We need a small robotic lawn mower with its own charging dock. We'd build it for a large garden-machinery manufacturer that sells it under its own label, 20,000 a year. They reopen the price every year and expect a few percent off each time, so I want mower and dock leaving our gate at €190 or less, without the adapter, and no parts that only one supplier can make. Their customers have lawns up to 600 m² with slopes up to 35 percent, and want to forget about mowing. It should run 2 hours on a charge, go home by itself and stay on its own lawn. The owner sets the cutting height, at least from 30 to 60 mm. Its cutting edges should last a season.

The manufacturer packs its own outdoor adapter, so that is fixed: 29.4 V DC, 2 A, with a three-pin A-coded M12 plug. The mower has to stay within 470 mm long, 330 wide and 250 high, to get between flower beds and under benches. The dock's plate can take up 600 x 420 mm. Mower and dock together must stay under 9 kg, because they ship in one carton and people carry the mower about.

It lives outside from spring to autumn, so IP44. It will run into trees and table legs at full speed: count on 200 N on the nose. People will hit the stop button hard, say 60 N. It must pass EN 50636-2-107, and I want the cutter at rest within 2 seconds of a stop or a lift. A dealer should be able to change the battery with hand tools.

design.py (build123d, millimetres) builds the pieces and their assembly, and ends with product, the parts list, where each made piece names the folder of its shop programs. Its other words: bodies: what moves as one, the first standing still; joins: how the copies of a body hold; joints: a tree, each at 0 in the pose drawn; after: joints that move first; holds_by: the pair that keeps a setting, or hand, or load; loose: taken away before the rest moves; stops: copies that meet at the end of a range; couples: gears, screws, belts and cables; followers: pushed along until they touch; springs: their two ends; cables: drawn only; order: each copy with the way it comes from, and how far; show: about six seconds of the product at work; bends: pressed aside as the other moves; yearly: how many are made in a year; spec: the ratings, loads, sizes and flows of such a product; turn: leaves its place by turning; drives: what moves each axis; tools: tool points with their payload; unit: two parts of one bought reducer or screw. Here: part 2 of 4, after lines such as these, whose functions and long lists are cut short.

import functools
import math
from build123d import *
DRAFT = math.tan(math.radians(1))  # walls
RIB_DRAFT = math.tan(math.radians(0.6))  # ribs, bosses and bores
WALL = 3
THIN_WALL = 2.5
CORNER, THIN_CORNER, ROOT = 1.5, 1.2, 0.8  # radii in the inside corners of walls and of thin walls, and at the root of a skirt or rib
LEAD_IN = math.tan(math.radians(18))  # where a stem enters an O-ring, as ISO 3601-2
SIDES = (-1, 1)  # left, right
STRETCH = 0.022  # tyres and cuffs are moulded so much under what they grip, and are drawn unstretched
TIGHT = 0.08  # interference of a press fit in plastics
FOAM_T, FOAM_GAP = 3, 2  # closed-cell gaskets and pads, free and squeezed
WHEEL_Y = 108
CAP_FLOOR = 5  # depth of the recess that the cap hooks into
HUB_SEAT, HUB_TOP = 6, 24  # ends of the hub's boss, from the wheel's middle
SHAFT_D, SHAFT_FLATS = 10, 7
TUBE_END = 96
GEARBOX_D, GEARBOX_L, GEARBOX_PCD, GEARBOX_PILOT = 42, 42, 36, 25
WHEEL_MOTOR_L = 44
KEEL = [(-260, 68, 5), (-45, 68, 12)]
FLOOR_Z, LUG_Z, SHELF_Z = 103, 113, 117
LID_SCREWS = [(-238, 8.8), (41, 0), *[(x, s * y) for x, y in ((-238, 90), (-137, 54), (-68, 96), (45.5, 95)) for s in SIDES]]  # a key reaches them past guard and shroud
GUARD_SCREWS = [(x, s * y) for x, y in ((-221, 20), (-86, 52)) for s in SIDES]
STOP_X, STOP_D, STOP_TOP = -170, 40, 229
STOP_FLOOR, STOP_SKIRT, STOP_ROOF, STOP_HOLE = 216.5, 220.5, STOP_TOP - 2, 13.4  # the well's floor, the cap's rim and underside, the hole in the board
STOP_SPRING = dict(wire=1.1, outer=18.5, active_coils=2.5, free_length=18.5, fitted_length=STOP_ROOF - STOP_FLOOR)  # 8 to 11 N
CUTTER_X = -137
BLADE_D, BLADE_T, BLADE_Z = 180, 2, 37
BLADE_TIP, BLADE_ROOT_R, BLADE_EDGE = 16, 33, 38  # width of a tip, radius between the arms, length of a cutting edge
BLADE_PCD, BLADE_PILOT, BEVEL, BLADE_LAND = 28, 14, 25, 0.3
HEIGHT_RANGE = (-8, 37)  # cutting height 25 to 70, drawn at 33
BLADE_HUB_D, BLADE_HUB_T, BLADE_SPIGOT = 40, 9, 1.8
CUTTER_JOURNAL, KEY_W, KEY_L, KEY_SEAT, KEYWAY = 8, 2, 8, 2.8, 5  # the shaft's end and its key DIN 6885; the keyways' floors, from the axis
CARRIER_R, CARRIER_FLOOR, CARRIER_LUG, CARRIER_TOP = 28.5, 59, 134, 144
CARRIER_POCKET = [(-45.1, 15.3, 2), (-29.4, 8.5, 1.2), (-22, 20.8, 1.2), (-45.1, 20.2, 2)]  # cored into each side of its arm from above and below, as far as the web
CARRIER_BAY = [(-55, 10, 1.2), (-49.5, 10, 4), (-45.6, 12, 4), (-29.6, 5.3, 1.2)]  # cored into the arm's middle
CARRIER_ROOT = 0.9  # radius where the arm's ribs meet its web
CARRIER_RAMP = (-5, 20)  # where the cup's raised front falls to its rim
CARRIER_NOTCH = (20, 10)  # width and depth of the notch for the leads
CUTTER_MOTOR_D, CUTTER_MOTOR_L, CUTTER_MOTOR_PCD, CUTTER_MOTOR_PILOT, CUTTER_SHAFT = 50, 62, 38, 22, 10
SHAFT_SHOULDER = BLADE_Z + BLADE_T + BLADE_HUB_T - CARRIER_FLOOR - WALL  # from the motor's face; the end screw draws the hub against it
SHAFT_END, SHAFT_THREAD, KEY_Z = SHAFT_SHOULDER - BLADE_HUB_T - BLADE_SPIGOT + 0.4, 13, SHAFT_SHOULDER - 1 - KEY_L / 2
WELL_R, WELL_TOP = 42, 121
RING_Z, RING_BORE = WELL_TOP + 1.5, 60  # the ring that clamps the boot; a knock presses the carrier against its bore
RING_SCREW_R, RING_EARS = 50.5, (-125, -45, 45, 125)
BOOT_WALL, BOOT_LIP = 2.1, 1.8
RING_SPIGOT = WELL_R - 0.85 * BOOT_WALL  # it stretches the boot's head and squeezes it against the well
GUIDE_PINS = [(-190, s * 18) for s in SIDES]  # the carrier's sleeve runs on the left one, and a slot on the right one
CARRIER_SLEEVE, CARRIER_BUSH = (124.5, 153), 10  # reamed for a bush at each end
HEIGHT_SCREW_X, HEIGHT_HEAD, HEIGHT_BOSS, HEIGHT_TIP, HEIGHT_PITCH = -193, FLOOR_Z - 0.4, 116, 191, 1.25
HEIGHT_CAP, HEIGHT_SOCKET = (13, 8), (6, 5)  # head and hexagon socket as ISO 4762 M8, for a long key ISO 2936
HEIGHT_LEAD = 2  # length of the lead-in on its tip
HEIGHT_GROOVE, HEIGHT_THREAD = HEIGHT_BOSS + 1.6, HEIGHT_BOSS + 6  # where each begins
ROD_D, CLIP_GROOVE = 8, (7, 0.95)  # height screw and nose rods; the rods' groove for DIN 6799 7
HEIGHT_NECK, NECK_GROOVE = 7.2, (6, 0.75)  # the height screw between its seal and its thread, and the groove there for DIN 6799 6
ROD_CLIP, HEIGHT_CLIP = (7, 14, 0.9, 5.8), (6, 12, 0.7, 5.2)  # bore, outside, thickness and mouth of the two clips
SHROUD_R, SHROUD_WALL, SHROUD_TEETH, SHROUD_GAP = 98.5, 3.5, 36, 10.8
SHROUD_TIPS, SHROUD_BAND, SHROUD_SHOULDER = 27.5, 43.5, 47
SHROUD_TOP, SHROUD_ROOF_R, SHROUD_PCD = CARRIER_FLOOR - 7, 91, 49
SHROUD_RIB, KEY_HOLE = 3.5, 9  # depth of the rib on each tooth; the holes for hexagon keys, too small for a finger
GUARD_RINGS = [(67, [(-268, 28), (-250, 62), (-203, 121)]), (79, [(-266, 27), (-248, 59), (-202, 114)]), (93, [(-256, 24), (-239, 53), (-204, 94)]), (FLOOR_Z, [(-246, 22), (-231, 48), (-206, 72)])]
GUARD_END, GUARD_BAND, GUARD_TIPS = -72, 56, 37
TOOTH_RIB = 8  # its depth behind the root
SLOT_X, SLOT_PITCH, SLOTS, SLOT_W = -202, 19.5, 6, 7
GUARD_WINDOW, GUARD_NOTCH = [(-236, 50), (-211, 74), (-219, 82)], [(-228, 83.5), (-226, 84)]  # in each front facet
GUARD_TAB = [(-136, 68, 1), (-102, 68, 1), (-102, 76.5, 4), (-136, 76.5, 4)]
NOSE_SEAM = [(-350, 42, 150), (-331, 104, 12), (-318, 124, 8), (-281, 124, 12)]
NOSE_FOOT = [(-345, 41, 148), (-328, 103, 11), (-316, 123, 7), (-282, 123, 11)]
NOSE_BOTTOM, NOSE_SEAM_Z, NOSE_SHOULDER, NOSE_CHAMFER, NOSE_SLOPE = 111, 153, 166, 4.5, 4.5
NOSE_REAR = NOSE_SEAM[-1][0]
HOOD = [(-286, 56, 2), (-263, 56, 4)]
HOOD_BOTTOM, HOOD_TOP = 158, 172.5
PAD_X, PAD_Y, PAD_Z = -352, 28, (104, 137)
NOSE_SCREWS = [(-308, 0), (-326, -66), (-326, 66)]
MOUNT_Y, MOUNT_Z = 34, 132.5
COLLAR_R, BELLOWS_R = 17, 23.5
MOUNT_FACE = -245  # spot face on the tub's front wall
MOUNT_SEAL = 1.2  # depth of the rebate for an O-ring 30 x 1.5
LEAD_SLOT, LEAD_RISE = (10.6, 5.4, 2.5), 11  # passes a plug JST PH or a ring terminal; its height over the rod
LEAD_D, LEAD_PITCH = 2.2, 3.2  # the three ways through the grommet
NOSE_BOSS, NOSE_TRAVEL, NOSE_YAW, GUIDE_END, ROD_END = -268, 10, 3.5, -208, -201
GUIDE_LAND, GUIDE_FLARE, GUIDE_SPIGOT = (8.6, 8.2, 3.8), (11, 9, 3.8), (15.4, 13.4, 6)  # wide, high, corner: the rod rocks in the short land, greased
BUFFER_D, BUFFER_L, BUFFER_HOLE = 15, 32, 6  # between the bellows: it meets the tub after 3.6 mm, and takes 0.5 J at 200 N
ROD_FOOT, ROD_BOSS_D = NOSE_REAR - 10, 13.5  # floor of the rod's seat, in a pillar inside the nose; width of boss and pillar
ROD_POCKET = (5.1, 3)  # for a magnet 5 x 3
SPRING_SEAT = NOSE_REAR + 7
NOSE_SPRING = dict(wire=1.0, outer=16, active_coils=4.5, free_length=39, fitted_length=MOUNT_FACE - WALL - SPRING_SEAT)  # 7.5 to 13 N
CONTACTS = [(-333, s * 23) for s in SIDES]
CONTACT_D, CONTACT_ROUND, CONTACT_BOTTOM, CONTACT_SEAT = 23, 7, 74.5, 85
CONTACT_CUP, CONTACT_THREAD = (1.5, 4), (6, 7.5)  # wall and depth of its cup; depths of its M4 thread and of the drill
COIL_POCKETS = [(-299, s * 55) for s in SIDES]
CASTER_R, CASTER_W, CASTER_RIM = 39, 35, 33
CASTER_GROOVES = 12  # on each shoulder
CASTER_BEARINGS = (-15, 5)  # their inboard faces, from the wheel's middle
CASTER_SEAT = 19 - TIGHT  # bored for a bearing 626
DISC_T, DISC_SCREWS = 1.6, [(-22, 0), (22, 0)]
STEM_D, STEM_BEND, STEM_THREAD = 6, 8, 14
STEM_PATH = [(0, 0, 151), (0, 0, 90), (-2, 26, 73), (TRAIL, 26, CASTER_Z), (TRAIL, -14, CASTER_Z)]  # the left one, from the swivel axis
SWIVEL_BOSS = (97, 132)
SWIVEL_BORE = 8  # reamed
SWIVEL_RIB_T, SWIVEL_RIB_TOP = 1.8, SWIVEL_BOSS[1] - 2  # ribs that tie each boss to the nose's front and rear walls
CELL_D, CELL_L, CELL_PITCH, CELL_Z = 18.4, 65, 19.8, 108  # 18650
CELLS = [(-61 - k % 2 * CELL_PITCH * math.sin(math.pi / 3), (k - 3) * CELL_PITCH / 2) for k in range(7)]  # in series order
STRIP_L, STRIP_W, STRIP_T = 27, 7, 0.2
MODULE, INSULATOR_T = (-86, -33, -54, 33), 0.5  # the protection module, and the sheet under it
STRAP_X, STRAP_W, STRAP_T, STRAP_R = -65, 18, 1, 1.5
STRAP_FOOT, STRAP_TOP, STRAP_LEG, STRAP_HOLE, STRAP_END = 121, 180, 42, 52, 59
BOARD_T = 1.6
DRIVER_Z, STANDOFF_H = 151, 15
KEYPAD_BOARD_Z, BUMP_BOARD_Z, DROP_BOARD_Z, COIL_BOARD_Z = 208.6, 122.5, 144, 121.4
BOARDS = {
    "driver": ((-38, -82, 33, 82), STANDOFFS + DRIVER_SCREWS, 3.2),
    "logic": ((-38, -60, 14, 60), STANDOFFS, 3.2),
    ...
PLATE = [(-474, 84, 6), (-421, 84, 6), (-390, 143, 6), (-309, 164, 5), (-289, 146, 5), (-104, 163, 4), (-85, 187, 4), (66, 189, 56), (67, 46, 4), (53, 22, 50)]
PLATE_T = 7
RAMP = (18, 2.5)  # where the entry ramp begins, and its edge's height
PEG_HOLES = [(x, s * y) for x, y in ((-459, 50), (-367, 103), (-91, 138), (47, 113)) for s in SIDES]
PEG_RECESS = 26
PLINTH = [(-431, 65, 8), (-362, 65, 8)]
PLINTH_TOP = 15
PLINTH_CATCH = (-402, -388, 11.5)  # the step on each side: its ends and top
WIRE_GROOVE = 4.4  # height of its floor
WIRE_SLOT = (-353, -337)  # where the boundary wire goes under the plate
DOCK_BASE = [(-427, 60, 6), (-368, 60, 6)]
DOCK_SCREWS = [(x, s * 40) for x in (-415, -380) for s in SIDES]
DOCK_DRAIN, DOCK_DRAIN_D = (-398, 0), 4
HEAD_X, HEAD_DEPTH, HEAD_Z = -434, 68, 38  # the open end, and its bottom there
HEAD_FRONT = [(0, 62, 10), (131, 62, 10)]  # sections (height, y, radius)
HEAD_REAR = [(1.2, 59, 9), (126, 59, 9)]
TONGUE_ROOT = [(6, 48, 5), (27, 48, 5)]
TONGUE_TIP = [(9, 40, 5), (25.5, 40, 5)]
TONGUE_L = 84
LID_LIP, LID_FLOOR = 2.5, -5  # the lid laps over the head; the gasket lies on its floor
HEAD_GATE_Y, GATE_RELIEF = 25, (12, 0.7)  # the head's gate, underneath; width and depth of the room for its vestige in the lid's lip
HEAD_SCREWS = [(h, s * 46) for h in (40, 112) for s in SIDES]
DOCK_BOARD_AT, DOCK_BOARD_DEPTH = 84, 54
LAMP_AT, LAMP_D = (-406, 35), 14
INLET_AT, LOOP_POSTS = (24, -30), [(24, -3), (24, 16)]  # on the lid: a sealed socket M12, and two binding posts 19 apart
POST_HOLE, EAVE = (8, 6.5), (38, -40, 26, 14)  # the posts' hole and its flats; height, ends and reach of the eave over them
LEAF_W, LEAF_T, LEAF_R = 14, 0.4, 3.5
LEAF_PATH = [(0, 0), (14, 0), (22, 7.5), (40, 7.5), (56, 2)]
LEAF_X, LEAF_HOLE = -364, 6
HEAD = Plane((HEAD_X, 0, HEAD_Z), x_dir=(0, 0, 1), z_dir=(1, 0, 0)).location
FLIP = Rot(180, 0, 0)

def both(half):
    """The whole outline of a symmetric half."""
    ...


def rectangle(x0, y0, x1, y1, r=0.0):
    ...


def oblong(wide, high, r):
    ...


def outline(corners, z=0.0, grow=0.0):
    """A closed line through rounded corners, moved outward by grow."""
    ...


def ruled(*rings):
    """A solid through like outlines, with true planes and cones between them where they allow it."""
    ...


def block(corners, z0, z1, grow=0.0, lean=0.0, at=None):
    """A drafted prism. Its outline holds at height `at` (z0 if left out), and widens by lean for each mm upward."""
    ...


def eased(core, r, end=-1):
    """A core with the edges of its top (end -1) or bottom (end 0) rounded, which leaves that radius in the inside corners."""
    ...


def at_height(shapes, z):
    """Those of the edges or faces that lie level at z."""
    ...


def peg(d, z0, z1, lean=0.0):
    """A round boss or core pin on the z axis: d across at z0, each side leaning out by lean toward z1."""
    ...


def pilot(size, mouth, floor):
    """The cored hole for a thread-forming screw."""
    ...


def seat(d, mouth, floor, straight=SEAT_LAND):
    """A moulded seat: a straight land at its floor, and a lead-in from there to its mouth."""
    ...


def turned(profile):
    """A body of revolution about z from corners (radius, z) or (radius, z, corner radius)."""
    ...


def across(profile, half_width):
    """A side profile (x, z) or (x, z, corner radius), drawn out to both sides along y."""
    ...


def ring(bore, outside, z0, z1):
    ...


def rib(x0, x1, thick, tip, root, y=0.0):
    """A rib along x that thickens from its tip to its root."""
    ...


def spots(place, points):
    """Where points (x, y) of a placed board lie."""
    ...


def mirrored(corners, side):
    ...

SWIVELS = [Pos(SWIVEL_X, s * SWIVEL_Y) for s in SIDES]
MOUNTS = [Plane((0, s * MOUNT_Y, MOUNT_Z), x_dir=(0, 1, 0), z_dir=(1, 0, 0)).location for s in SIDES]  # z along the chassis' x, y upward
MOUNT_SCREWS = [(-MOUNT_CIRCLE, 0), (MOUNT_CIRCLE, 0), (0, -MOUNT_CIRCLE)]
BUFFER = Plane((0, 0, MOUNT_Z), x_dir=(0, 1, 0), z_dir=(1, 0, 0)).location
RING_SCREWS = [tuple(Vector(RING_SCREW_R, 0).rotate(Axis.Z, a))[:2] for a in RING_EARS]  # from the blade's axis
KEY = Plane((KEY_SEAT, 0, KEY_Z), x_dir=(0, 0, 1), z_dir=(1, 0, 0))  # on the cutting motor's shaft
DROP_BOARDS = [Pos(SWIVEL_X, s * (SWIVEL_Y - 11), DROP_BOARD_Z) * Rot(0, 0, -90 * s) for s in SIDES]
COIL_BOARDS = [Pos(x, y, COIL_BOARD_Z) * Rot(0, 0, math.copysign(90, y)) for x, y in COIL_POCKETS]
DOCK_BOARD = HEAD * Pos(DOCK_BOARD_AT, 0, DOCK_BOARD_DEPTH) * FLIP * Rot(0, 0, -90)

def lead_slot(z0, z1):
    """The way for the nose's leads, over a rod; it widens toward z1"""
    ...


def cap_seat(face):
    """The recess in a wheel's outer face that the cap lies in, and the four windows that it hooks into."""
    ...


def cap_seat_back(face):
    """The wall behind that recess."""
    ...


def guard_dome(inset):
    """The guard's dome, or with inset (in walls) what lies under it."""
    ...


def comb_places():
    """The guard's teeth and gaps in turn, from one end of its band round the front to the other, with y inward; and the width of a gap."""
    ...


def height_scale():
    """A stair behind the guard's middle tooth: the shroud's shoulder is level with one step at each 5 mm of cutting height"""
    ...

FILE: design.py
def make_guard():
    top, corners = GUARD_RINGS[0]
    band = lambda end: both([*[(x, y, 0) for x, y in corners], (end, corners[-1][1], 0)])
    places, gap_w = comb_places()
    with BuildPart() as guard:
        add(block(band(GUARD_END), GUARD_TIPS, top, lean=RIB_DRAFT, at=top))
        add(block(band(GUARD_END + 12), GUARD_TIPS - 1, top + 1, -WALL, -RIB_DRAFT, top), mode=Mode.SUBTRACT)
        gap = block(rectangle(-gap_w / 2, -4, gap_w / 2, 6), GUARD_TIPS - 1, GUARD_BAND, lean=-DRAFT, at=GUARD_BAND)
        add([place * gap for place in places[1::2]], mode=Mode.SUBTRACT)
        add(guard_dome(0).cut(guard_dome(1)))
        for side in SIDES:
            add(block(mirrored(GUARD_TAB, side), FLOOR_Z - 3, SHELF_Z + 1, lean=-RIB_DRAFT, at=FLOOR_Z).cut(guard_dome(0.5)))  # tabs that flank the tub
            add(block(mirrored(GUARD_TAB, side), FLOOR_Z - 8, SHELF_Z - 1.5, -2.3, -RIB_DRAFT, FLOOR_Z), mode=Mode.SUBTRACT)
            with BuildSketch(Plane.XY.offset(top + 5)):
                for x in [SLOT_X + k * SLOT_PITCH for k in range(SLOTS)]:
                    SlotCenterPoint((x + 9, side * 95.5), (x + 21, side * 110), SLOT_W)
                Polygon(*[(x, side * y) for x, y in GUARD_WINDOW], align=None)
                SlotCenterPoint(*[(x, side * y) for x, y in GUARD_NOTCH], 3)
            extrude(amount=40, dir=(0, 0, 1), mode=Mode.SUBTRACT)
        sections = ((0.8, 2, GUARD_TIPS), (1, TOOTH_RIB, GUARD_BAND), (1.4, TOOTH_RIB + 0.5, FLOOR_Z - 8))  # a rib behind each tooth, up into the dome
        brace = ruled(*[outline(rectangle(-half, 1, half, WALL + deep), z) for half, deep, z in sections])
        outside = block(band(GUARD_END + 12), top, FLOOR_Z, 5).cut(guard_dome(0.5))
        add([(place * brace).cut(outside) for place in places[::2]])
        add(height_scale().cut(outside))
        with BuildSketch(Plane.XY.offset(FLOOR_Z - 4)):  # room for boot and height screw, and for the key to the lid's screws
            with Locations((CUTTER_X, 0)):
                Circle(WELL_R + 3)
            with Locations((HEIGHT_SCREW_X, 0)):
                Circle(HEIGHT_CAP[0] / 2 + 1.5)
            with Locations(*GUARD_SCREWS):
                Circle(2)
            with Locations(*[(x, y) for x, y in LID_SCREWS if x < GUARD_END and abs(y) < KEEL[0][1]]):
                Circle(4.2)
        extrude(amount=5, mode=Mode.SUBTRACT)
    return guard.part


def make_shroud():
    """A comb round the blade, which rises and sinks with it; about the blade's axis."""
    r, under, taper = SHROUD_R, SHROUD_TOP - THIN_WALL, RIB_DRAFT * (SHROUD_BAND - SHROUD_TIPS)
    with BuildPart() as shroud:
        add(turned([(8, SHROUD_TOP), (SHROUD_ROOF_R + 1, SHROUD_TOP, 4), (r - 0.1, SHROUD_SHOULDER), (r, SHROUD_BAND), (r - taper, SHROUD_TIPS), (r - SHROUD_WALL + taper, SHROUD_TIPS),
                    (r - SHROUD_WALL, SHROUD_SHOULDER - 0.5, 1), (SHROUD_ROOF_R, under, 2), (8, under)]))
        with PolarLocations(0, SHROUD_TEETH, 180 / SHROUD_TEETH):
            add(block(rectangle(r - 6, -SHROUD_GAP / 2, r + 1, SHROUD_GAP / 2), SHROUD_TIPS - 1, SHROUD_BAND, lean=-DRAFT, at=SHROUD_BAND), mode=Mode.SUBTRACT)
        sections = ((1.3, 0.4, SHROUD_TIPS), (1.5, SHROUD_RIB, SHROUD_BAND), (1.47, SHROUD_RIB - 0.05, SHROUD_BAND + 2), (1.4, -1.4, SHROUD_SHOULDER + 0.8))
        with PolarLocations(0, SHROUD_TEETH):  # a rib down each tooth
            add(ruled(*[outline(rectangle(r - 2, -half, r + deep, half), z) for half, deep, z in sections]))
        add(ring(28.4, 32, SHROUD_TOP, SHROUD_TOP + 2))  # centres it on the carrier
        grip, ledge = CARRIER_R + 0.68 * BOOT_WALL, CARRIER_FLOOR - 0.2  # this collar squeezes the boot's stretched cuff by 15% against the carrier
        add(turned([(CARRIER_R - 0.2, SHROUD_TOP), (CARRIER_R - 0.1, ledge), (grip, ledge), (grip + 0.05, ledge + 4), (grip + 0.8, ledge + 5), (grip + 1.8, ledge + 5), (grip + 2, SHROUD_TOP)]))
        with PolarLocations(0, 5, -120, 300):
            add(rib(SHROUD_PCD / 2 + 5, SHROUD_ROOF_R - 9, 1.6, CARRIER_FLOOR - 0.5, under + 1))
        add([Pos(x - CUTTER_X, y) * peg(KEY_HOLE, under, SHROUD_TOP) for x, y in [(HEIGHT_SCREW_X, 0), *[p for p in LID_SCREWS if p[0] == CUTTER_X]]], mode=Mode.SUBTRACT)  # to the height screw and the lid's screws
        with PolarLocations(SHROUD_PCD / 2, 4):
            add(peg(3.2, under, SHROUD_TOP), mode=Mode.SUBTRACT)
    return shroud.part


def lead_notch():
    """In the carrier's rim"""
    wide, deep = CARRIER_NOTCH
    return block(rectangle(18, -wide / 2, 35, wide / 2), CARRIER_TOP - deep, CARRIER_TOP + 1, lean=5 * DRAFT)


def make_carrier():
    """Cup for the cutting motor, about the blade's axis, with bosses for the shroud and a ribbed arm for the guide pins and the height screw"""
    floor, screw = CARRIER_FLOOR + WALL, (HEIGHT_SCREW_X - CUTTER_X, 0)
    pins, foot = [(x - CUTTER_X, y) for x, y in GUIDE_PINS], HEIGHT_GROOVE + HEIGHT_CLIP[2] - HEIGHT_RANGE[0]
    web, crest, rim = CARRIER_TOP - WALL, CARRIER_SLEEVE[1], CARRIER_R + RIB_DRAFT * (CARRIER_TOP - CARRIER_FLOOR)
    pockets = [mirrored(CARRIER_POCKET, side) for side in SIDES]
    lower_bay = both([(screw[0] + 12, 0, 8.5), *CARRIER_BAY])  # it goes round the screw's lug
    upper_bay = both([(screw[0] - 10, *CARRIER_BAY[0][1:]), *CARRIER_BAY[1:]])  # open in front, for the jam nuts
    with BuildPart() as carrier:
        add(peg(2 * CARRIER_R, CARRIER_FLOOR, CARRIER_TOP, RIB_DRAFT))
        chamfer(carrier.edges().group_by(Axis.Z)[0], 0.8)  # leads it into the boot
        add(peg(28, SHROUD_TOP, CARRIER_FLOOR, DRAFT))  # seat of the shaft seal 10 x 22 x 7
        fillet(at_height(carrier.edges(), CARRIER_FLOOR).sort_by(SortBy.LENGTH)[0], THIN_CORNER)
        with PolarLocations(SHROUD_PCD / 2, 4):
            add(peg(6.2, SHROUD_TOP, CARRIER_FLOOR, RIB_DRAFT))
            add(pilot(2.9, SHROUD_TOP, CARRIER_FLOOR + 0.8), mode=Mode.SUBTRACT)
        add(peg(2 * rim, CARRIER_TOP, crest, -RIB_DRAFT) & across([(-rim - 1, CARRIER_TOP), (CARRIER_RAMP[1], CARRIER_TOP), (CARRIER_RAMP[0], crest), (-rim - 1, crest)], rim + 1))
        arm = both([(screw[0] - 3, 0, 0), (pins[1][0] - 2, pins[1][1] + 5.2, 0), (-8, 24, 0)])  # it rises to the sleeve's top, to take a knock on the shroud
        add([block(arm, CARRIER_LUG + 1, CARRIER_TOP, lean=DRAFT, at=CARRIER_TOP), block(arm, CARRIER_TOP, crest, lean=-DRAFT)])
        add([eased(block(core, CARRIER_LUG, web, lean=-RIB_DRAFT, at=web), CARRIER_ROOT) for core in (*pockets, lower_bay)], mode=Mode.SUBTRACT)
        add([eased(block(core, CARRIER_TOP, crest + 1, lean=RIB_DRAFT), CARRIER_ROOT, 0) for core in (*pockets, upper_bay)], mode=Mode.SUBTRACT)
        add(Pos(*screw) * peg(15.4, foot, CARRIER_TOP, DRAFT))  # the screw's lug ends on its clip
        add([Pos(*pin) * peg(15.4, CARRIER_TOP, end, -RIB_DRAFT) for pin, low in zip(pins, (CARRIER_SLEEVE[0], CARRIER_LUG)) for end in (low, crest)])
        with Locations(pins[1]):
            slot = oblong(8.2, 10, 3.8)
            add([block(slot, CARRIER_LUG, CARRIER_TOP, lean=-RIB_DRAFT, at=CARRIER_TOP), block(slot, CARRIER_TOP, crest, lean=RIB_DRAFT)], mode=Mode.SUBTRACT)
        add(Pos(*screw) * peg(8.3, CARRIER_LUG, foot, RIB_DRAFT), mode=Mode.SUBTRACT)
        add(eased(peg(2 * (CARRIER_R - THIN_WALL), floor, crest + 1, RIB_DRAFT), ROOT, 0), mode=Mode.SUBTRACT)  # the radius stays clear of the motor
        add([seat(22, CARRIER_FLOOR - 8, CARRIER_FLOOR), peg(16, CARRIER_FLOOR, floor), peg(CUTTER_MOTOR_PILOT + 0.1, floor - 1.7, floor)], mode=Mode.SUBTRACT)
        with PolarLocations(CUTTER_MOTOR_PCD / 2, 4, 45):
            add(peg(4.4, CARRIER_FLOOR, floor), mode=Mode.SUBTRACT)
        add([Pos(*screw) * peg(9, CARRIER_LUG, CARRIER_TOP), Pos(*pins[0]) * peg(CARRIER_BUSH, *CARRIER_SLEEVE)], mode=Mode.SUBTRACT)
        add(lead_notch(), mode=Mode.SUBTRACT)
    return carrier.part


def folded(line, wall):
    """A rubber boot about z, whose inside follows the line of (radius, z)."""
    inside = [(r, z, 0.6) for r, z in line[1:-1]]
    return turned([line[0], *inside, line[-1], (line[-1][0] + wall * 0.8, line[-1][1]), *[(r + wall * (0.8 if k in (0, len(inside) - 1) else 1), z, 1) for k, (r, z, _) in enumerate(inside)][::-1],
                   (line[0][0] + wall * 0.8, line[0][1])])


def make_cutter_boot():
    low, high, flanks = CARRIER_FLOOR + 6, WELL_TOP - 4, 5
    step, foot, head = (high - low) / flanks, CARRIER_R * (1 - STRETCH), RING_SPIGOT * (1 - STRETCH)
    with BuildPart() as boot:
        add(folded([(foot, CARRIER_FLOOR), (foot, low), *[(38.3 if k % 2 else 31, low + k * step) for k in range(1, flanks)], (head, high), (head, WELL_TOP + BOOT_LIP)], BOOT_WALL))
        add([ring(2 * head, 2 * (head + BOOT_WALL), high + 1, WELL_TOP), ring(2 * head, 2 * (WELL_R + WALL), WELL_TOP, WELL_TOP + BOOT_LIP)])
    return boot.part


def make_boot_ring():
    """Clamps the boot's lip on the rim of the well; about the blade's axis"""
    top, bore, spigot = RING_Z + WALL, RING_BORE / 2, RING_SPIGOT
    with BuildPart() as clamp:
        add(turned([(bore, RING_Z), (bore, top - 1), (bore + 1, top), (WELL_R + WALL, top), (WELL_R + WALL + 0.1, RING_Z),
                    (spigot, RING_Z), (spigot - 0.05, RING_Z - 3.5), (spigot - 1.1, RING_Z - 5), (spigot - 2.3, RING_Z - 5), (spigot - 2.5, RING_Z)]))
        add([Rot(0, 0, a) * block(both([(WELL_R, 7, 0), (RING_SCREW_R + 3.6, 3.4, 2.5)]), RING_Z, top, lean=-DRAFT) for a in RING_EARS])
        with Locations(*[(x, y, top) for x, y in RING_SCREWS]):
            Hole(1.6, WALL)
    return clamp.part


def make_bellows():
    cuff, crest, valley = COLLAR_R * (1 - STRETCH), BELLOWS_R - 1.2, COLLAR_R + 0.9
    with BuildPart() as bellows:
        add(folded([(r, NOSE_REAR + z) for r, z in ((cuff, 0.3), (cuff, 2.5), (crest, 6), (valley, 10), (crest, 14), (valley, 18), (crest, 22), (cuff, 26), (cuff, MOUNT_FACE - NOSE_REAR))], 1.6))
    return bellows.part


def make_height_screw():
    r, neck, root, groove = ROD_D / 2, HEIGHT_NECK / 2, NECK_GROOVE[0] / 2, (HEIGHT_GROOVE, HEIGHT_GROOVE + NECK_GROOVE[1])
    cap, face = HEIGHT_CAP[0] / 2, HEIGHT_HEAD - HEIGHT_CAP[1]
    with BuildPart() as screw:  # M8; its O-ring goes on greased, over a sleeve on the thread, passes the groove freely and climbs a lead-in to its land
        add(turned([(0, face), (cap - 0.6, face), (cap, face + 0.6), (cap, HEIGHT_HEAD), (r, HEIGHT_HEAD),
                    (r, HEIGHT_BOSS), (neck, HEIGHT_BOSS + (r - neck) / LEAD_IN), (neck, groove[0]), (root, groove[0]), (root, groove[1]), (neck, groove[1]), (neck, HEIGHT_THREAD),
                    (r, HEIGHT_THREAD), (r, HEIGHT_TIP - HEIGHT_LEAD), (r - LEAD_IN * HEIGHT_LEAD, HEIGHT_TIP), (0, HEIGHT_TIP)]))
        with BuildSketch(Plane.XY.offset(face)):
            RegularPolygon(HEIGHT_SOCKET[0] / 2, 6, major_radius=False)
        extrude(amount=HEIGHT_SOCKET[1], mode=Mode.SUBTRACT)
    return screw.part


def make_blade_hub():
    """z = 0 on the blade"""
    r, pilot, bore = BLADE_HUB_D / 2, BLADE_PILOT / 2 - 0.05, CUTTER_JOURNAL / 2
    with BuildPart() as hub:
        add(turned([(bore, -BLADE_SPIGOT), (pilot - 0.3, -BLADE_SPIGOT), (pilot, 0.3 - BLADE_SPIGOT), (pilot, 0), (r, 0), (r, BLADE_HUB_T), (bore + 0.3, BLADE_HUB_T), (bore, BLADE_HUB_T - 0.3)]))
        with PolarLocations(BLADE_PCD / 2, 4, 45):
            add(peg(5, 0, BLADE_HUB_T), mode=Mode.SUBTRACT)  # M5
        add(block(rectangle(0, -KEY_W / 2, KEYWAY, KEY_W / 2), -BLADE_SPIGOT, BLADE_HUB_T), mode=Mode.SUBTRACT)
    return hub.part


def blade_corners():
    tip = math.sqrt((BLADE_D / 2) ** 2 - (BLADE_TIP / 2) ** 2)
    arm = [Vector(tip, -BLADE_TIP / 2), Vector(tip, BLADE_TIP / 2), Vector(BLADE_ROOT_R, 0).rotate(Axis.Z, 45)]
    return [(*tuple(p.rotate(Axis.Z, a))[:2], r) for a in range(0, 360, 90) for p, r in zip(arm, (1, 1, 10))]


def blade_edges():
    """The eight cutting edges, each with the metal to its left. The motor reverses, so both sides of an arm cut."""
    corners = [Vector(x, y) for x, y, _ in blade_corners()]
    edges = []
    for k in range(0, 12, 3):
        out, back = (corners[k] - corners[k - 1]).normalized(), (corners[k + 2] - corners[k + 1]).normalized()
        edges += [(corners[k] - out * BLADE_EDGE, corners[k] + out * 3), (corners[k + 1] - back * 3, corners[k + 1] + back * BLADE_EDGE)]
    return edges


def make_blade():
    land, slope = BLADE_LAND, math.tan(math.radians(BEVEL))
    with BuildPart() as blade:
        add(block(blade_corners(), 0, BLADE_T))
        Hole(BLADE_PILOT / 2)
        with PolarLocations(BLADE_PCD / 2, 4, 45):
            Hole(2.75)
        for start, end in blade_edges():
            way = (end - start).normalized()
            with BuildSketch(Plane(start, x_dir=Vector(0, 0, 1).cross(way), z_dir=way)):
                Polygon((0, land), (BLADE_T / slope, land + BLADE_T), (0, land + BLADE_T), align=None)
            extrude(amount=(end - start).length, mode=Mode.SUBTRACT)
    return blade.part


def nose_holes():
    """Through the rear wall: for the leads of each side, and for the buffer's stem"""
    return [*[mount * lead_slot(NOSE_REAR - 6, NOSE_REAR + 1) for mount in MOUNTS], BUFFER * peg(BUFFER_HOLE, NOSE_REAR - 6, NOSE_REAR + 1, RIB_DRAFT)]


def rod_pillar():
    """Carries a rod's boss on inside the rear wall, and down to the floor"""
    r = ROD_BOSS_D / 2
    pillar = block(rectangle(ROD_FOOT - THIN_WALL, -r, NOSE_REAR - 2, r), NOSE_BOTTOM + WALL - 1, MOUNT_Z + r, lean=-RIB_DRAFT, at=MOUNT_Z)
    return pillar.fillet(r - 0.75, at_height(pillar.edges(), MOUNT_Z + r).filter_by(Axis.X))


def make_nose_shell():
    floor = NOSE_BOTTOM + WALL
    low, high = SWIVEL_BOSS
    with BuildPart() as shell:
        add(Solid.make_loft([outline(both(NOSE_FOOT), NOSE_BOTTOM), outline(both(NOSE_SEAM), NOSE_SEAM_Z)], ruled=True))
        add(block(both(NOSE_SEAM), NOSE_SEAM_Z, NOSE_SEAM_Z + 2, -1.6, -DRAFT))  # lip that locates the lid
        for mount in MOUNTS:  # collar for the bellows, and boss for the rod; the spring stands on its gussets
            add(mount * peg(2 * COLLAR_R, NOSE_REAR + 4, NOSE_REAR - 2, RIB_DRAFT))
            add(mount * peg(2 * COLLAR_R - 4, NOSE_REAR, NOSE_REAR + 5, RIB_DRAFT), mode=Mode.SUBTRACT)
            add(mount * peg(ROD_BOSS_D, NOSE_BOSS, NOSE_REAR - 1, RIB_DRAFT))
            add([mount * Rot(0, 0, a) * rib(6, COLLAR_R - 1.5, 2.4, SPRING_SEAT, NOSE_REAR - 1) for a in range(45, 360, 90)])
        add(BUFFER * peg(BUFFER_D + 1, NOSE_REAR, NOSE_REAR - 2, DRAFT))  # seat of the buffer
        add(eased(Solid.make_loft([outline(both(NOSE_FOOT), floor, 0.2 - WALL), outline(both(NOSE_SEAM), NOSE_SEAM_Z + 2, -WALL)], ruled=True), CORNER, 0), mode=Mode.SUBTRACT)
        with Locations(*[(0, s * MOUNT_Y) for s in SIDES]):  # cored from below
            add(rod_pillar())
            half, top = ROD_BOSS_D / 2 - THIN_WALL, MOUNT_Z - ROD_BOSS_D / 2
            add(block(rectangle(ROD_FOOT, -half, NOSE_FOOT[-1][0] - WALL, half, 1), NOSE_BOTTOM - 1, top, lean=-RIB_DRAFT, at=top), mode=Mode.SUBTRACT)
        add([*[mount * seat(ROD_D - TIGHT, NOSE_BOSS, ROD_FOOT, 20) for mount in MOUNTS], *nose_holes()], mode=Mode.SUBTRACT)  # the rods' ends are knurled
        within_walls = block(both(NOSE_FOOT), NOSE_BOTTOM, NOSE_SEAM_Z, -0.5)
        add([swivel * rib(-30, 30, SWIVEL_RIB_T, SWIVEL_RIB_TOP, floor - 1) & within_walls for swivel in SWIVELS])
        with Locations(*SWIVELS):
            add([peg(14.6, low, floor - 1, DRAFT), peg(13.6, high, floor - 1, RIB_DRAFT)])
            add(peg(SWIVEL_BORE, low, high), mode=Mode.SUBTRACT)  # for two flanged bushes 6 x 8 x 8
        with Locations(*CONTACTS):
            add(peg(12.5, CONTACT_SEAT, floor - 1, 1.5 * DRAFT))
            add([peg(7, NOSE_BOTTOM, CONTACT_SEAT, RIB_DRAFT), peg(4.4, NOSE_BOTTOM, floor)], mode=Mode.SUBTRACT)
        with Locations(*COIL_POCKETS):
            add(peg(15, NOSE_BOTTOM - 17, floor - 1, DRAFT))
            add([peg(10.5, NOSE_BOTTOM - 14.5, floor + 1, DRAFT), peg(2.5, NOSE_BOTTOM - 17, NOSE_BOTTOM - 14.5)], mode=Mode.SUBTRACT)  # with a drain
        with Locations(*NOSE_SCREWS):
            add(peg(11.4, NOSE_SEAM_Z - 4, floor - 1, RIB_DRAFT))
            add([peg(7.2, NOSE_SEAM_Z - 4 - WALL, NOSE_BOTTOM - 1, RIB_DRAFT), peg(4, NOSE_SEAM_Z - 4 - WALL, NOSE_SEAM_Z)], mode=Mode.SUBTRACT)
        for boards, kind, top in ((DROP_BOARDS, "hall", DROP_BOARD_Z), (COIL_BOARDS, "coil", COIL_BOARD_Z)):
            with Locations(*[p for board in boards for p in spots(board, BOARDS[kind][1])]):
                add(peg(4.4, top, floor - 1, RIB_DRAFT))
                add(pilot(2.2, top, top - 7), mode=Mode.SUBTRACT)
    return shell.part


def nose_crown(inset):
    slope = Pos(NOSE_REAR, 0, NOSE_SHOULDER) * Rot(0, -NOSE_SLOPE, 0) * Pos(-NOSE_REAR, 0, 0)
    rings = [outline(both(NOSE_SEAM), NOSE_SEAM_Z, -inset), slope * outline(both(NOSE_SEAM), -0.4 * inset, -0.3 - inset), slope * outline(both(NOSE_SEAM), NOSE_CHAMFER - inset, -NOSE_CHAMFER - 0.4 * inset - 0.6)]
    return Solid.make_loft(rings, ruled=True)

def make_nose_lid():
    (x0, y, _), (x1, _, r) = HOOD
    with BuildPart() as lid:
        add(nose_crown(0))
        add(Solid.make_loft([outline(both(HOOD), HOOD_BOTTOM), outline(both(HOOD), HOOD_TOP - 3, -0.2), outline(both([(x0, y, 3), (x1 - 2, y, r)]), HOOD_TOP, -1.5)], ruled=True))  # over the bellows
        add(nose_crown(WALL), mode=Mode.SUBTRACT)
        add(eased(block(both([(NOSE_REAR - 3.1, y, r), (x1, y, r)]), NOSE_SEAM_Z - 1, HOOD_TOP - WALL, -THIN_WALL, -DRAFT, HOOD_TOP), THIN_CORNER), mode=Mode.SUBTRACT)
        add(block(both(NOSE_SEAM), NOSE_SEAM_Z - 1, NOSE_SEAM_Z + 2.2, -1.5, -DRAFT, NOSE_SEAM_Z), mode=Mode.SUBTRACT)
        add([Pos(*p) * peg(7.4, NOSE_SEAM_Z - 4, HOOD_TOP, RIB_DRAFT) & Pos(0, 0, -1) * under_nose_top() for p in NOSE_SCREWS])
        add([Pos(*p) * pilot(3.5, NOSE_SEAM_Z - 4, NOSE_SEAM_Z + 10) for p in NOSE_SCREWS], mode=Mode.SUBTRACT)
    return lid.part


def under_nose_top():
    return Pos(NOSE_REAR, 0, NOSE_SHOULDER) * Rot(0, -NOSE_SLOPE, 0) * block(rectangle(-90, -130, 10, 130), -30, NOSE_CHAMFER)


def make_nose_pad():
    lean = (NOSE_FOOT[0][0] - NOSE_SEAM[0][0]) / (NOSE_SEAM_Z - NOSE_BOTTOM)
    low, high = PAD_Z
    back = NOSE_FOOT[0][0]
    with BuildPart() as pad:
        add(across([(PAD_X, low, 1), (back, low), (back, NOSE_BOTTOM), (back - lean * (high - NOSE_BOTTOM), high), (PAD_X, high, 2.5)], PAD_Y))
    return pad.part


def make_nose_guide():
    """Along the rod; it lies inside the bellows"""
    face, stop = MOUNT_FACE, NOSE_BOSS + NOSE_TRAVEL
    with BuildPart() as guide:
        add(peg(2 * COLLAR_R, face, face - 12, -RIB_DRAFT))
        add(peg(2 * COLLAR_R - 4.4, face - WALL, face - 13, RIB_DRAFT), mode=Mode.SUBTRACT)
        add(ring(30, 2 * COLLAR_R + 1, face - MOUNT_SEAL, face), mode=Mode.SUBTRACT)
        add([peg(13.2, stop, face, RIB_DRAFT), block(oblong(*GUIDE_SPIGOT), face, face + THIN_WALL, -0.1, -3 * DRAFT)])
        add([block(oblong(*GUIDE_LAND), stop, stop + WALL), ruled(outline(oblong(*GUIDE_LAND), stop + WALL), outline(oblong(*GUIDE_FLARE), face + THIN_WALL))], mode=Mode.SUBTRACT)
        add([lead_slot(face, face - WALL), *[Pos(*p) * peg(3.2, face, face - WALL) for p in MOUNT_SCREWS]], mode=Mode.SUBTRACT)
    return guide.part


def make_nose_rod():
    r, root, groove_end = ROD_D / 2, CLIP_GROOVE[0] / 2, GUIDE_END + CLIP_GROOVE[1]
    with BuildPart() as rod:  # knurled where it sits in the nose
        add(turned([(0, ROD_FOOT), (r - 0.5, ROD_FOOT), (r, ROD_FOOT + 0.5), (r, GUIDE_END), (root, GUIDE_END), (root, groove_end), (r, groove_end), (r, ROD_END - 0.5), (r - 0.5, ROD_END), (0, ROD_END)]))
        add(peg(ROD_POCKET[0], ROD_END, ROD_END - ROD_POCKET[1]), mode=Mode.SUBTRACT)
    return rod.part


def make_lead_plug():
    """Half a grommet: two close round the nose's leads once these are threaded. z = 0 under its head"""
    bead = WALL + 0.3
    with BuildPart() as plug:
        add([block(oblong(*LEAD_SLOT), -1.5, 0, 0.9), block(oblong(*LEAD_SLOT), 0, bead, 0.25), block(oblong(*LEAD_SLOT), bead, bead + 2, 0.7, -0.4)])  # head, neck and bead
        split(bisect_by=Plane.XZ, keep=Keep.BOTTOM)
        with GridLocations(LEAD_PITCH, 0, 3, 1):
            add(peg(LEAD_D, -1.5, bead + 2), mode=Mode.SUBTRACT)
    return plug.part


def make_nose_buffer():
    """z = 0 on the nose's rear wall"""
    r, stem = BUFFER_D / 2, BUFFER_HOLE / 2 + 0.2
    with BuildPart() as buffer:
        add(turned([(0, BUFFER_L), (r - 0.4, BUFFER_L, 2), (r, 0), (stem, 0), (stem - 0.05, -3.6), (stem + 0.3, -3.9), (stem - 0.5, -6.5), (0, -6.5)]))
    return buffer.part


def make_contact():
    r, seat = CONTACT_D / 2, CONTACT_SEAT - CONTACT_BOTTOM
    (wall, deep), (tapped_to, drilled_to) = CONTACT_CUP, (seat - depth for depth in CONTACT_THREAD)
    with BuildPart() as contact:
        add(turned([(0, 0), (r, 0, CONTACT_ROUND), (r, seat + deep), (r - wall, seat + deep), (r - wall, seat), (0, seat)]))
        add(turned([(0, seat), (2, seat), (2, tapped_to), (1.65, tapped_to), (1.65, drilled_to), (0, drilled_to - 1)]), mode=Mode.SUBTRACT)
    return contact.part


def stem_points(side):
    return [Vector(x, -side * y, z) for x, y, z in STEM_PATH]


def caster_stem(side):
    points, edges = stem_points(side), []
    start = points[0]
    for before, corner, after in zip(points, points[1:], points[2:]):
        a, b = (corner - before).normalized(), (after - corner).normalized()
        reach = STEM_BEND * math.tan(math.radians(a.get_angle(b)) / 2)
        edges += [Edge.make_line(start, corner - a * reach), Edge.make_tangent_arc(corner - a * reach, a, corner + b * reach)]
        start = corner + b * reach
    with BuildPart() as stem:
        with BuildSketch(Plane.XY.offset(points[0].Z)):
            Circle(STEM_D / 2)
        sweep(path=Wire([*edges, Edge.make_line(start, points[-1])]))
    return stem.part


def make_left_stem():
    return caster_stem(-1)


def make_right_stem():
    with BuildPart() as stem:
        add(mirror(caster_stem(-1), Plane.XZ, mode=Mode.PRIVATE))
    return stem.part


def make_caster_hub(moulded=False):
    """With moulded, as it leaves the mould, before its bearing seats are bored."""
    face = CASTER_W / 2
    inner, outer = CASTER_BEARINGS
    with BuildPart() as hub:
        add(peg(2 * CASTER_RIM, face, -face, RIB_DRAFT))
        chamfer(hub.edges().group_by(Axis.Z)[-1], 0.8)
        add(peg(2 * CASTER_RIM + 3, -face, 1.5 - face, -DRAFT))
        add(peg(2 * (CASTER_RIM - THIN_WALL), face - THIN_WALL, -face - 1, RIB_DRAFT), mode=Mode.SUBTRACT)
        add([cap_seat_back(face), peg(23.6, inner, face - 5, RIB_DRAFT)])
        with PolarLocations(0, 4):
            add(rib(10, CASTER_RIM - 1.5, 1.6, inner + 4, face - 1))
        with Locations(*DISC_SCREWS):
            add(peg(4.8, DISC_T - face, face - 4, RIB_DRAFT))
            add(pilot(2.2, DISC_T - face, 9 - face), mode=Mode.SUBTRACT)
        add([*cap_seat(face), peg(17, inner + 6, face, RIB_DRAFT)], mode=Mode.SUBTRACT)
        for floor, mouth in ((inner + 6, inner), (outer, face - CAP_FLOOR)):
            r, lead_in = CASTER_SEAT / 2, mouth + math.copysign(0.5, floor - mouth)
            add(peg(CASTER_SEAT - 0.8, floor, mouth, RIB_DRAFT) if moulded else turned([(0, floor), (r, floor), (r, lead_in), (r + 0.3, mouth), (0, mouth)]), mode=Mode.SUBTRACT)
    return hub.part


def make_caster_disc():
    """Closes the wheel's inboard side; z = 0 on the hub's rim."""
    mouth = CASTER_RIM - THIN_WALL + RIB_DRAFT * (CASTER_W - THIN_WALL)
    with BuildPart() as disc:
        add(turned([(12.6, 0), (mouth - 0.2, 0), (mouth - 0.3, 3.5), (mouth - 1.7, 3.5), (mouth - 1.8, DISC_T), (12.6, DISC_T)]))
        with Locations(*DISC_SCREWS):
            Hole(1.2)
    return disc.part


def make_caster_tyre():
    face, bore = CASTER_W / 2, CASTER_RIM * (1 - STRETCH)
    low, high = 1.5 - face, face - 1
    groove = across([(CASTER_R, 2), (CASTER_R - 1.9, 0.6 * high), (CASTER_RIM + 2.1, face), (CASTER_R + 1, face), (CASTER_R + 1, 2)], 0.7)
    with BuildPart() as tyre:
        with BuildSketch(Plane.XZ):
            with BuildLine():
                Polyline((CASTER_RIM + 2, high), (bore, high), (bore + RIB_DRAFT * (face - low), low), (CASTER_RIM + 2, low))
                Spline((CASTER_RIM + 2, low), (CASTER_R - 1.1, low * 0.6), (CASTER_R, 0), (CASTER_R - 1.1, high * 0.6), (CASTER_RIM + 2, high))
            make_face()
        revolve(axis=Axis.Z)
        with PolarLocations(0, CASTER_GROOVES, 180 / CASTER_GROOVES):
            add([groove, FLIP * groove], mode=Mode.SUBTRACT)
    return tyre.part


def make_cell_holder():
    with BuildPart() as holder:
        with Locations(*CELLS):
            add(peg(CELL_D + 3, 0, 6, -1.5 * DRAFT))
        add(block([(*CELLS[k], 0) for k in (0, 1, 5, 6)], 0, 6))
        with Locations(*CELLS):
            add(peg(CELL_D + 0.15, 0, 6, RIB_DRAFT), mode=Mode.SUBTRACT)
    return holder.part


def make_cell_strip():
    with BuildPart() as strip:
        with BuildSketch():
            Rectangle(STRIP_L, STRIP_W)
        extrude(amount=STRIP_T)
    return strip.part


def make_battery_pad():
    with BuildPart() as pad:
        add(block(rectangle(-88, -37, -52, 37, 6), 0, FOAM_T))
    return pad.part


def make_pack_insulator():
    with BuildPart() as insulator:
        add(block(rectangle(*MODULE, 2), 0, INSULATOR_T, 1))
    return insulator.part


def strip_profile(path, thick, radius):
    """The edge of a bent strip, as corners: its underside follows the path, with that inside radius at each bend."""
    points = [Vector(*p) for p in path]
    ways = [(b - a).normalized() for a, b in zip(points, points[1:])]
    under, over = [], []
    for point, a, b in zip(points, [ways[0], *ways], [*ways, ways[-1]]):
        turn = a.cross(b).Z
        top = point + Vector(-a.Y - b.Y, a.X + b.X) * (thick / (1 + a.dot(b)))
        under.append((point.X, point.Y, (radius + thick * (turn > 0)) * bool(turn)))
        over.append((top.X, top.Y, (radius + thick * (turn < 0)) * bool(turn)))
    return under + over[::-1]


def strap_path():
    half = [(STRAP_LEG, STRAP_TOP), (STRAP_LEG, STRAP_FOOT), (STRAP_END, STRAP_FOOT)]
    return [(-y, z) for y, z in half[::-1]] + half


def make_battery_strap():
    with BuildPart() as strap:
        add(across(strip_profile(strap_path(), STRAP_T, STRAP_R), STRAP_W / 2))
        with Locations(*[(s * STRAP_HOLE, 0, STRAP_FOOT + STRAP_T) for s in SIDES]):
            Hole(2, STRAP_T)
    return strap.part


def circuit_board(kind):
    box, holes, d = BOARDS[kind]
    with BuildPart() as board:
        add(block(rectangle(*box, 2), 0, BOARD_T))
        with Locations(*holes):
            Hole(d / 2)
        if kind == "keypad":  # the stop button's magnet dips through
            with Locations((STOP_X, 0)):
                Hole(STOP_HOLE / 2)
    return board.part


def make_driver_board():
    return circuit_board("driver")


def make_logic_board():
    return circuit_board("logic")


def make_keypad_board():
    return circuit_board("keypad")


def make_hall_board():
    return circuit_board("hall")


def make_coil_board():
    return circuit_board("coil")


def make_dock_board():
    return circuit_board("dock")


def make_dock_plate():
    start, edge = RAMP
    under = PLATE_T - WALL
    with BuildPart() as plate:
        add(block(both(PLATE), 0, PLATE_T, lean=-2 * DRAFT))
        add(across([(start - 20, PLATE_T), (start, PLATE_T, 100), (PLATE[-2][0] + 1, edge), (PLATE[-2][0] + 1, 20), (start - 20, 20)], 200), mode=Mode.SUBTRACT)
        room = block(both(PLATE), -1, under, -WALL, -2 * DRAFT, 0) & across([(-500, -1), (PLATE[-2][0] - 8, -1), (start - 2, under), (-500, under)], 200)
        ribs = [rib(-480, 70, 1.8, -2, under + 1, y) for y in (-WHEEL_Y - 15, -80, -22, 22, 80, WHEEL_Y + 15)]
        ribs += [Rot(0, 0, 90) * rib(-200, 200, 1.8, -2, under + 1, -x) for x in (-330, -275, -220, -165, -115, -60, -10)]
        ribs += [rib(WIRE_SLOT[1], 70, 7, under - 1.5, under + 1), *[Pos(*p) * peg(PEG_RECESS + 5, -2, under + 1, DRAFT) for p in PEG_HOLES]]
        add(room.cut(*ribs), mode=Mode.SUBTRACT)
        add(block(both(PLINTH), under + 1, PLINTH_TOP, lean=-0.2, at=PLINTH_TOP))
        add(block(both([(x, PLINTH[0][1] + 3, 1) for x in PLINTH_CATCH[:2]]), under + 1, PLINTH_CATCH[2], lean=-0.2, at=PLINTH_CATCH[2]))
        add(block(both(PLINTH), -1, PLINTH_TOP - WALL, -WALL, -0.2, PLINTH_TOP), mode=Mode.SUBTRACT)
        add(block(rectangle(WIRE_SLOT[0], -1.6, 70, 1.6), WIRE_GROOVE, PLATE_T + 1, lean=DRAFT), mode=Mode.SUBTRACT)  # groove for the boundary wire
        add(block(rectangle(WIRE_SLOT[0], -1.6, WIRE_SLOT[1], 1.6), under - 1, WIRE_GROOVE), mode=Mode.SUBTRACT)
        add(block(rectangle(PLATE[0][0] - 1, -2, PLATE[0][0] + WALL + 1, 2), -1, WALL, lean=-2 * DRAFT, at=WALL), mode=Mode.SUBTRACT)  # where it comes out again
        add([Pos(x, y) * peg(PEG_RECESS, 2.5, PLATE_T + 1, 2 * DRAFT).fuse(peg(12 if x < 0 else 18, 0, 3)) for x, y in PEG_HOLES], mode=Mode.SUBTRACT)
        add([Pos(*p) * peg(d, PLINTH_TOP - WALL, PLINTH_TOP) for p, d in [(DOCK_DRAIN, DOCK_DRAIN_D), *[(p, 4.8) for p in DOCK_SCREWS]]], mode=Mode.SUBTRACT)
    return plate.part


def head_bottom(x):
    """Height of the dock head's drafted underside."""
    return HEAD_Z + (x - HEAD_X) * HEAD_REAR[0][0] / HEAD_DEPTH


def make_dock_base():
    under_head = lambda depth: across([(-440, 0), (-355, 0), (-355, head_bottom(-355) - depth), (-440, head_bottom(-440) - depth)], 80)
    with BuildPart() as base:
        add(block(both(DOCK_BASE), PLINTH_TOP, HEAD_Z + 5, lean=-DRAFT) & under_head(0))
        room = eased(block(both(DOCK_BASE), PLINTH_TOP - 1, HEAD_Z + 5, -WALL, -DRAFT, PLINTH_TOP) & under_head(WALL), CORNER)
        add(room.cut(*[Pos(*p) * peg(9.5, PLINTH_TOP, HEAD_Z + 5, RIB_DRAFT) for p in DOCK_SCREWS]), mode=Mode.SUBTRACT)
        add([Pos(*p) * peg(d, HEAD_Z + 2, PLINTH_TOP - 1, RIB_DRAFT) for p, d in [(DOCK_DRAIN, DOCK_DRAIN_D), *[(p, 4.6) for p in DOCK_SCREWS]]], mode=Mode.SUBTRACT)
    return base.part


def head_top(x):
    return HEAD_Z + HEAD_FRONT[1][0] + (x - HEAD_X) * (HEAD_REAR[1][0] - HEAD_FRONT[1][0]) / HEAD_DEPTH


def dock_head_holes(reach=1):
    """The holes in the head's underside and those in its top, each drawn out by reach beyond the head."""
    upright = lambda x, y: Pos(0, -y, x - HEAD_X) * Rot(0, 90, 0)
    top = HEAD_FRONT[1][0] + reach
    lower = [upright(*p) * peg(4.4, 8, -reach, RIB_DRAFT) for p in DOCK_SCREWS] + [upright(*DOCK_DRAIN) * peg(DOCK_DRAIN_D, 8, -reach, RIB_DRAFT)]
    upper = [upright(LEAF_X + LEAF_HOLE, y) * peg(3.2, TONGUE_ROOT[1][0] - 6, top) for _, y in CONTACTS] + [upright(*LAMP_AT) * peg(LAMP_D - 4, HEAD_REAR[1][0] - 5, top)]
    return lower, upper


def make_dock_head():
    """Its z runs from the open end toward the mower, its x upward."""
    back, tip = HEAD_DEPTH - WALL - 1.2, HEAD_DEPTH + TONGUE_L
    between = lambda a, b, z0, z1, grow: ruled(outline(both(a), z0, grow), outline(both(b), z1, grow))
    with BuildPart() as head:
        add(between(HEAD_FRONT, HEAD_REAR, 0, HEAD_DEPTH, 0))
        fillet(head.edges().group_by(Axis.Z)[-1], 2)
        add(block(both(HEAD_REAR), HEAD_DEPTH - 1.2, HEAD_DEPTH + 1, -4, DRAFT), mode=Mode.SUBTRACT)  # sunk panel
        add(between(TONGUE_ROOT, TONGUE_TIP, back + 1, tip, 0))  # tongue for the contact leaves
        for _, y in CONTACTS:  # a ledge beside each leaf keeps it from turning
            edge = y + math.copysign(LEAF_W / 2 + 1, y)
            add(block(rectangle(TONGUE_ROOT[1][0] - 2, edge - 0.8, TONGUE_ROOT[1][0] + 1, edge + 0.8), back + 1, HEAD_DEPTH + 16, lean=-RIB_DRAFT, at=HEAD_DEPTH + 2))
        add([eased(room, CORNER) for room in (between(HEAD_FRONT, HEAD_REAR, 0, back, -WALL), between(TONGUE_ROOT, TONGUE_TIP, back - 1, tip - WALL, -WALL))], mode=Mode.SUBTRACT)
        for places, size, top in ((HEAD_SCREWS, 3.5, back - 12), (spots(HEAD.inverse() * DOCK_BOARD, BOARDS["dock"][1]), 2.9, DOCK_BOARD_DEPTH)):
            with Locations(*places):
                add(peg(2 * size + 0.4, top, back + 1, RIB_DRAFT))
                add(pilot(size, top, back), mode=Mode.SUBTRACT)
        add([hole for holes in dock_head_holes() for hole in holes], mode=Mode.SUBTRACT)
        rim = LID_FLOOR + FOAM_GAP  # it presses the lid's gasket
        add(block(both(HEAD_FRONT), rim, 0).cut(block(both(HEAD_FRONT), rim, 0, -WALL)))
    return head.part


def make_dock_lid():
    tube_end, face = HEAD_DEPTH - WALL - 1.2 - 12, LID_FLOOR - WALL
    height, left, right, reach = EAVE
    with BuildPart() as lid:
        add(block(both(HEAD_FRONT), face, LID_LIP, 2.4, DRAFT, LID_LIP))
        fillet(lid.edges().group_by(Axis.Z)[0], 3)
        add(block(both(HEAD_FRONT), LID_FLOOR, LID_LIP + 1, 0.15, RIB_DRAFT), mode=Mode.SUBTRACT)
        with Locations((0, HEAD_GATE_Y)):  # room for the vestige of the head's gate
            add(block(oblong(2 * GATE_RELIEF[1], GATE_RELIEF[0], 0.5), LID_FLOOR + 1, LID_LIP + 1, 0.15, RIB_DRAFT), mode=Mode.SUBTRACT)
        with Locations(*HEAD_SCREWS):
            add(peg(11.4, tube_end, LID_FLOOR - 1, RIB_DRAFT))
            add([peg(7.2, tube_end - WALL, face - 1, RIB_DRAFT), peg(4, tube_end - WALL, tube_end)], mode=Mode.SUBTRACT)
        add(block(rectangle(height, left, height + 1.8, right, 0.5), face - reach, face + 1, lean=DRAFT))
        add(Pos(*INLET_AT) * peg(16.2, face, LID_FLOOR), mode=Mode.SUBTRACT)
        with Locations(*LOOP_POSTS):
            add(post_neck(face, LID_FLOOR), mode=Mode.SUBTRACT)
    return lid.part


def post_neck(z0, z1, play=0.0):
    """Round, with two flats that keep a binding post from turning"""
    d, flats = POST_HOLE
    return peg(d - play, z0, z1) & block(oblong(flats - play, 2 * d, 0), z0, z1)


def make_dock_gasket():
    with BuildPart() as gasket:
        add(block(both(HEAD_FRONT), 0, FOAM_T))
        add(block(both(HEAD_FRONT), 0, FOAM_T, -5), mode=Mode.SUBTRACT)
    return gasket.part


def make_dock_lens():
    with BuildPart() as lens:
        add(turned([(0, 1.8), (LAMP_D / 2, 1.2, 0.8), (LAMP_D / 2, 0), (LAMP_D / 2 - 2.35, 0), (LAMP_D / 2 - 2.4, -2.5), (LAMP_D / 2 - 3.8, -2.5), (LAMP_D / 2 - 3.85, 0), (0, 0)]))
    return lens.part


def make_dock_leaf():
    with BuildPart() as leaf:  # it lies under the nose
        add(across(strip_profile(LEAF_PATH, LEAF_T, LEAF_R), LEAF_W / 2))
        with Locations((LEAF_HOLE, 0, LEAF_T)):
            Hole(1.6, LEAF_T)
    return leaf.part


def coil_spring(sizes):
    with BuildPart() as spring:
        add(ring(sizes["outer"] - 2 * sizes["wire"], sizes["outer"], 0, sizes["fitted_length"]))
    return spring.part


def make_nose_spring():
    return coil_spring(NOSE_SPRING)


def make_stop_spring():
    return coil_spring(STOP_SPRING)




def hexagon(flats, z0, z1):
    return block([(flats / math.sqrt(3) * math.cos(k * math.pi / 3), flats / math.sqrt(3) * math.sin(k * math.pi / 3), 0) for k in range(6)], z0, z1)


@functools.cache
def pan_screw(d, length, tapping=True):
    """A thread-forming screw, or ISO 7045."""
    r, high = (0.95 * d, 0.83 * d) if tapping else ({3: 2.8, 4: 4}[d], 0.79 * d)
    tip = [(0.1 * d, -length), (d / 2, 0.8 * d - length)] if tapping else [(0.38 * d, -length), (d / 2, 0.12 * d - length)]
    with BuildPart() as screw:
        add(turned([(0, -length), *tip, (d / 2, 0), (r, 0), (r, high, high / 2), (0, high)]))
        with Locations((0, 0, high)):
            Box(d, d / 5, high, mode=Mode.SUBTRACT)
            Box(d / 5, d, high, mode=Mode.SUBTRACT)
    return screw.part


@functools.cache
def button_screw(d, length):
    """ISO 7380"""
    with BuildPart() as screw:
        add(turned([(0, -length), (0.38 * d, -length), (d / 2, 0.12 * d - length), (d / 2, 0), (0.95 * d, 0), (0.95 * d, 0.08 * d), (0.8 * d, 0.36 * d, 0.6 * d), (0.39 * d, 0.55 * d), (0, 0.55 * d)]))
        add(hexagon(0.6 * d, 0.2 * d, d), mode=Mode.SUBTRACT)
    return screw.part


def make_blade_key():
    """DIN 6885 A"""
    with BuildPart() as key:
        with BuildSketch():
            SlotOverall(KEY_L, KEY_W)
        extrude(amount=KEY_W)
        chamfer(key.faces().sort_by(Axis.Z)[0].edges() + key.faces().sort_by(Axis.Z)[-1].edges(), 0.2)
    return key.part


def nut(d, flats, high, crown=(), depth=20):
    """A hexagon nut; crown is the profile of a locking collar or dome on it."""
    with BuildPart() as part:
        add(hexagon(flats, 0, high) & turned([(0, 0), (flats / 2, 0), (0.58 * flats, 0.06 * flats), (0.58 * flats, high - 0.06 * flats), (flats / 2, high), (0, high)]))
        if crown:
            add(turned([(0, high), *crown]))
        add(peg(d, 0, depth), mode=Mode.SUBTRACT)
    return part.part


def e_clip(bore, outside, thick, mouth):
    """DIN 6799"""
    throat, flare = mouth / 2, mouth / 2 + 1.5
    with BuildPart() as clip:
        add(ring(bore, outside, 0, thick))
        add(block([(0, -throat, 0), (2, -throat, 0), (8, -flare, 0), (8, flare, 0), (2, throat, 0), (0, throat, 0)], 0, 1), mode=Mode.SUBTRACT)
    return clip.part


def bearing_rings(bore, split, outside, width):
    return ring(bore, split, 0, width), ring(split + 0.4, outside, 0, width)


def o_ring(bore, cord):
    return Solid.make_torus((bore + cord) / 2, cord / 2)


def shaft_seal(d):
    """Type A, 22 across and 7 wide; its lip faces +z. It is drawn as fitted, without its 0.3 of oversize"""
    return turned([(11, 0), (11, 7), (9.5, 7), (9.5, 1.6), (d / 2 + 2, 1.6), (d / 2 + 2.2, 5.6), (d / 2 + 0.7, 5.6), (d / 2, 4.6), (d / 2 + 0.8, 0)])


def flanged_bush(bore, length, flange):
    r = bore / 2
    return turned([(r + 0.04, 1), (flange / 2, 1), (flange / 2, 0), (r + 1 + TIGHT / 2, 0), (r + 1 + TIGHT / 2, 1.5 - length), (r + 0.7, 1 - length), (r + 0.04, 1 - length)])


def make_standoff():
    with BuildPart() as standoff:
        add([hexagon(5.5, 0, STANDOFF_H), peg(3, 0, -6)])
        add(peg(3, STANDOFF_H, STANDOFF_H - 7), mode=Mode.SUBTRACT)
    return standoff.part


def ring_terminal(d):
    with BuildPart() as terminal:
        add([peg(2 * d, 0, 0.8), block(rectangle(0, -1.6, 2 * d + 4, 1.6), 0, 0.8), Pos(0, 0, 1.7) * Rot(0, 90, 0) * peg(3.2, d + 3, 2 * d + 4)])
        add(peg(d + 0.3, 0, 1), mode=Mode.SUBTRACT)
    return terminal.part


def make_gearbox():
    with BuildPart() as gearbox:
        add([peg(GEARBOX_D, 0, -GEARBOX_L), peg(GEARBOX_PILOT, 0, 2)])
        add([peg(SHAFT_D + 0.1, 2, -20.2), peg(5.2, -20, -GEARBOX_L)], mode=Mode.SUBTRACT)
        with PolarLocations(GEARBOX_PCD / 2, 4, 45):
            add(peg(4, 0, -8), mode=Mode.SUBTRACT)
    return gearbox.part


def make_wheel_shaft():
    shoulder, top = (z + WHEEL_Y - TUBE_END for z in (HUB_SEAT, HUB_TOP))
    with BuildPart() as shaft:
        add([peg(SHAFT_D, -20, top - 0.3), peg(6, top - 0.3, top + 10)])
        add([block(rectangle(-6, s * SHAFT_FLATS / 2, 6, s * 6), shoulder, top) for s in SIDES], mode=Mode.SUBTRACT)
    return shaft.part


def motor_can(d, z0, z1, shaft):
    """Can and end shields of a brushless motor, with the shaft's hole at z0. Its bearings, windings and sensors are left out"""
    way = math.copysign(1, z1 - z0)
    with BuildPart() as can:
        add(peg(d, z0, z1))
        add([peg(d - 4, z0 + 9 * way, z1 - 7 * way), peg(shaft + 0.1, z0, z1 - 2 * way)], mode=Mode.SUBTRACT)
    return can.part


def motor_stator(d, z0, z1):
    with BuildPart() as stator:
        add(ring(0.5 * d + 1, d - 4, z0, z1))
        with PolarLocations(0.34 * d, 9):
            add(peg(0.1 * d, z0, z1), mode=Mode.SUBTRACT)
    return stator.part


def make_wheel_rotor():
    with BuildPart() as rotor:
        add([peg(5, -20.5, 3 - GEARBOX_L - WHEEL_MOTOR_L), peg(GEARBOX_D / 2, -GEARBOX_L - 11, 9 - GEARBOX_L - WHEEL_MOTOR_L)])
    return rotor.part


def make_cutter_motor():
    with BuildPart() as motor:
        add([motor_can(CUTTER_MOTOR_D, 0, CUTTER_MOTOR_L, CUTTER_SHAFT), ring(CUTTER_SHAFT + 0.1, CUTTER_MOTOR_PILOT, -1.5, 0)])
        with PolarLocations(CUTTER_MOTOR_PCD / 2, 4, 45):
            add(peg(4, 0, 8), mode=Mode.SUBTRACT)
    return motor.part


def make_cutter_rotor():
    with BuildPart() as rotor:
        add([peg(CUTTER_SHAFT, SHAFT_SHOULDER, CUTTER_MOTOR_L - 3), peg(CUTTER_MOTOR_D / 2, 12, CUTTER_MOTOR_L - 10)])
        r = CUTTER_JOURNAL / 2 - 0.01
        add(turned([(0, SHAFT_END), (r - 0.3, SHAFT_END), (r, SHAFT_END + 0.3), (r, SHAFT_SHOULDER), (0, SHAFT_SHOULDER)]))
        add(peg(4, SHAFT_END, SHAFT_END + SHAFT_THREAD), mode=Mode.SUBTRACT)
        with BuildSketch(KEY):
            SlotOverall(KEY_L, KEY_W)
        extrude(amount=KEY_W, mode=Mode.SUBTRACT)
    return rotor.part
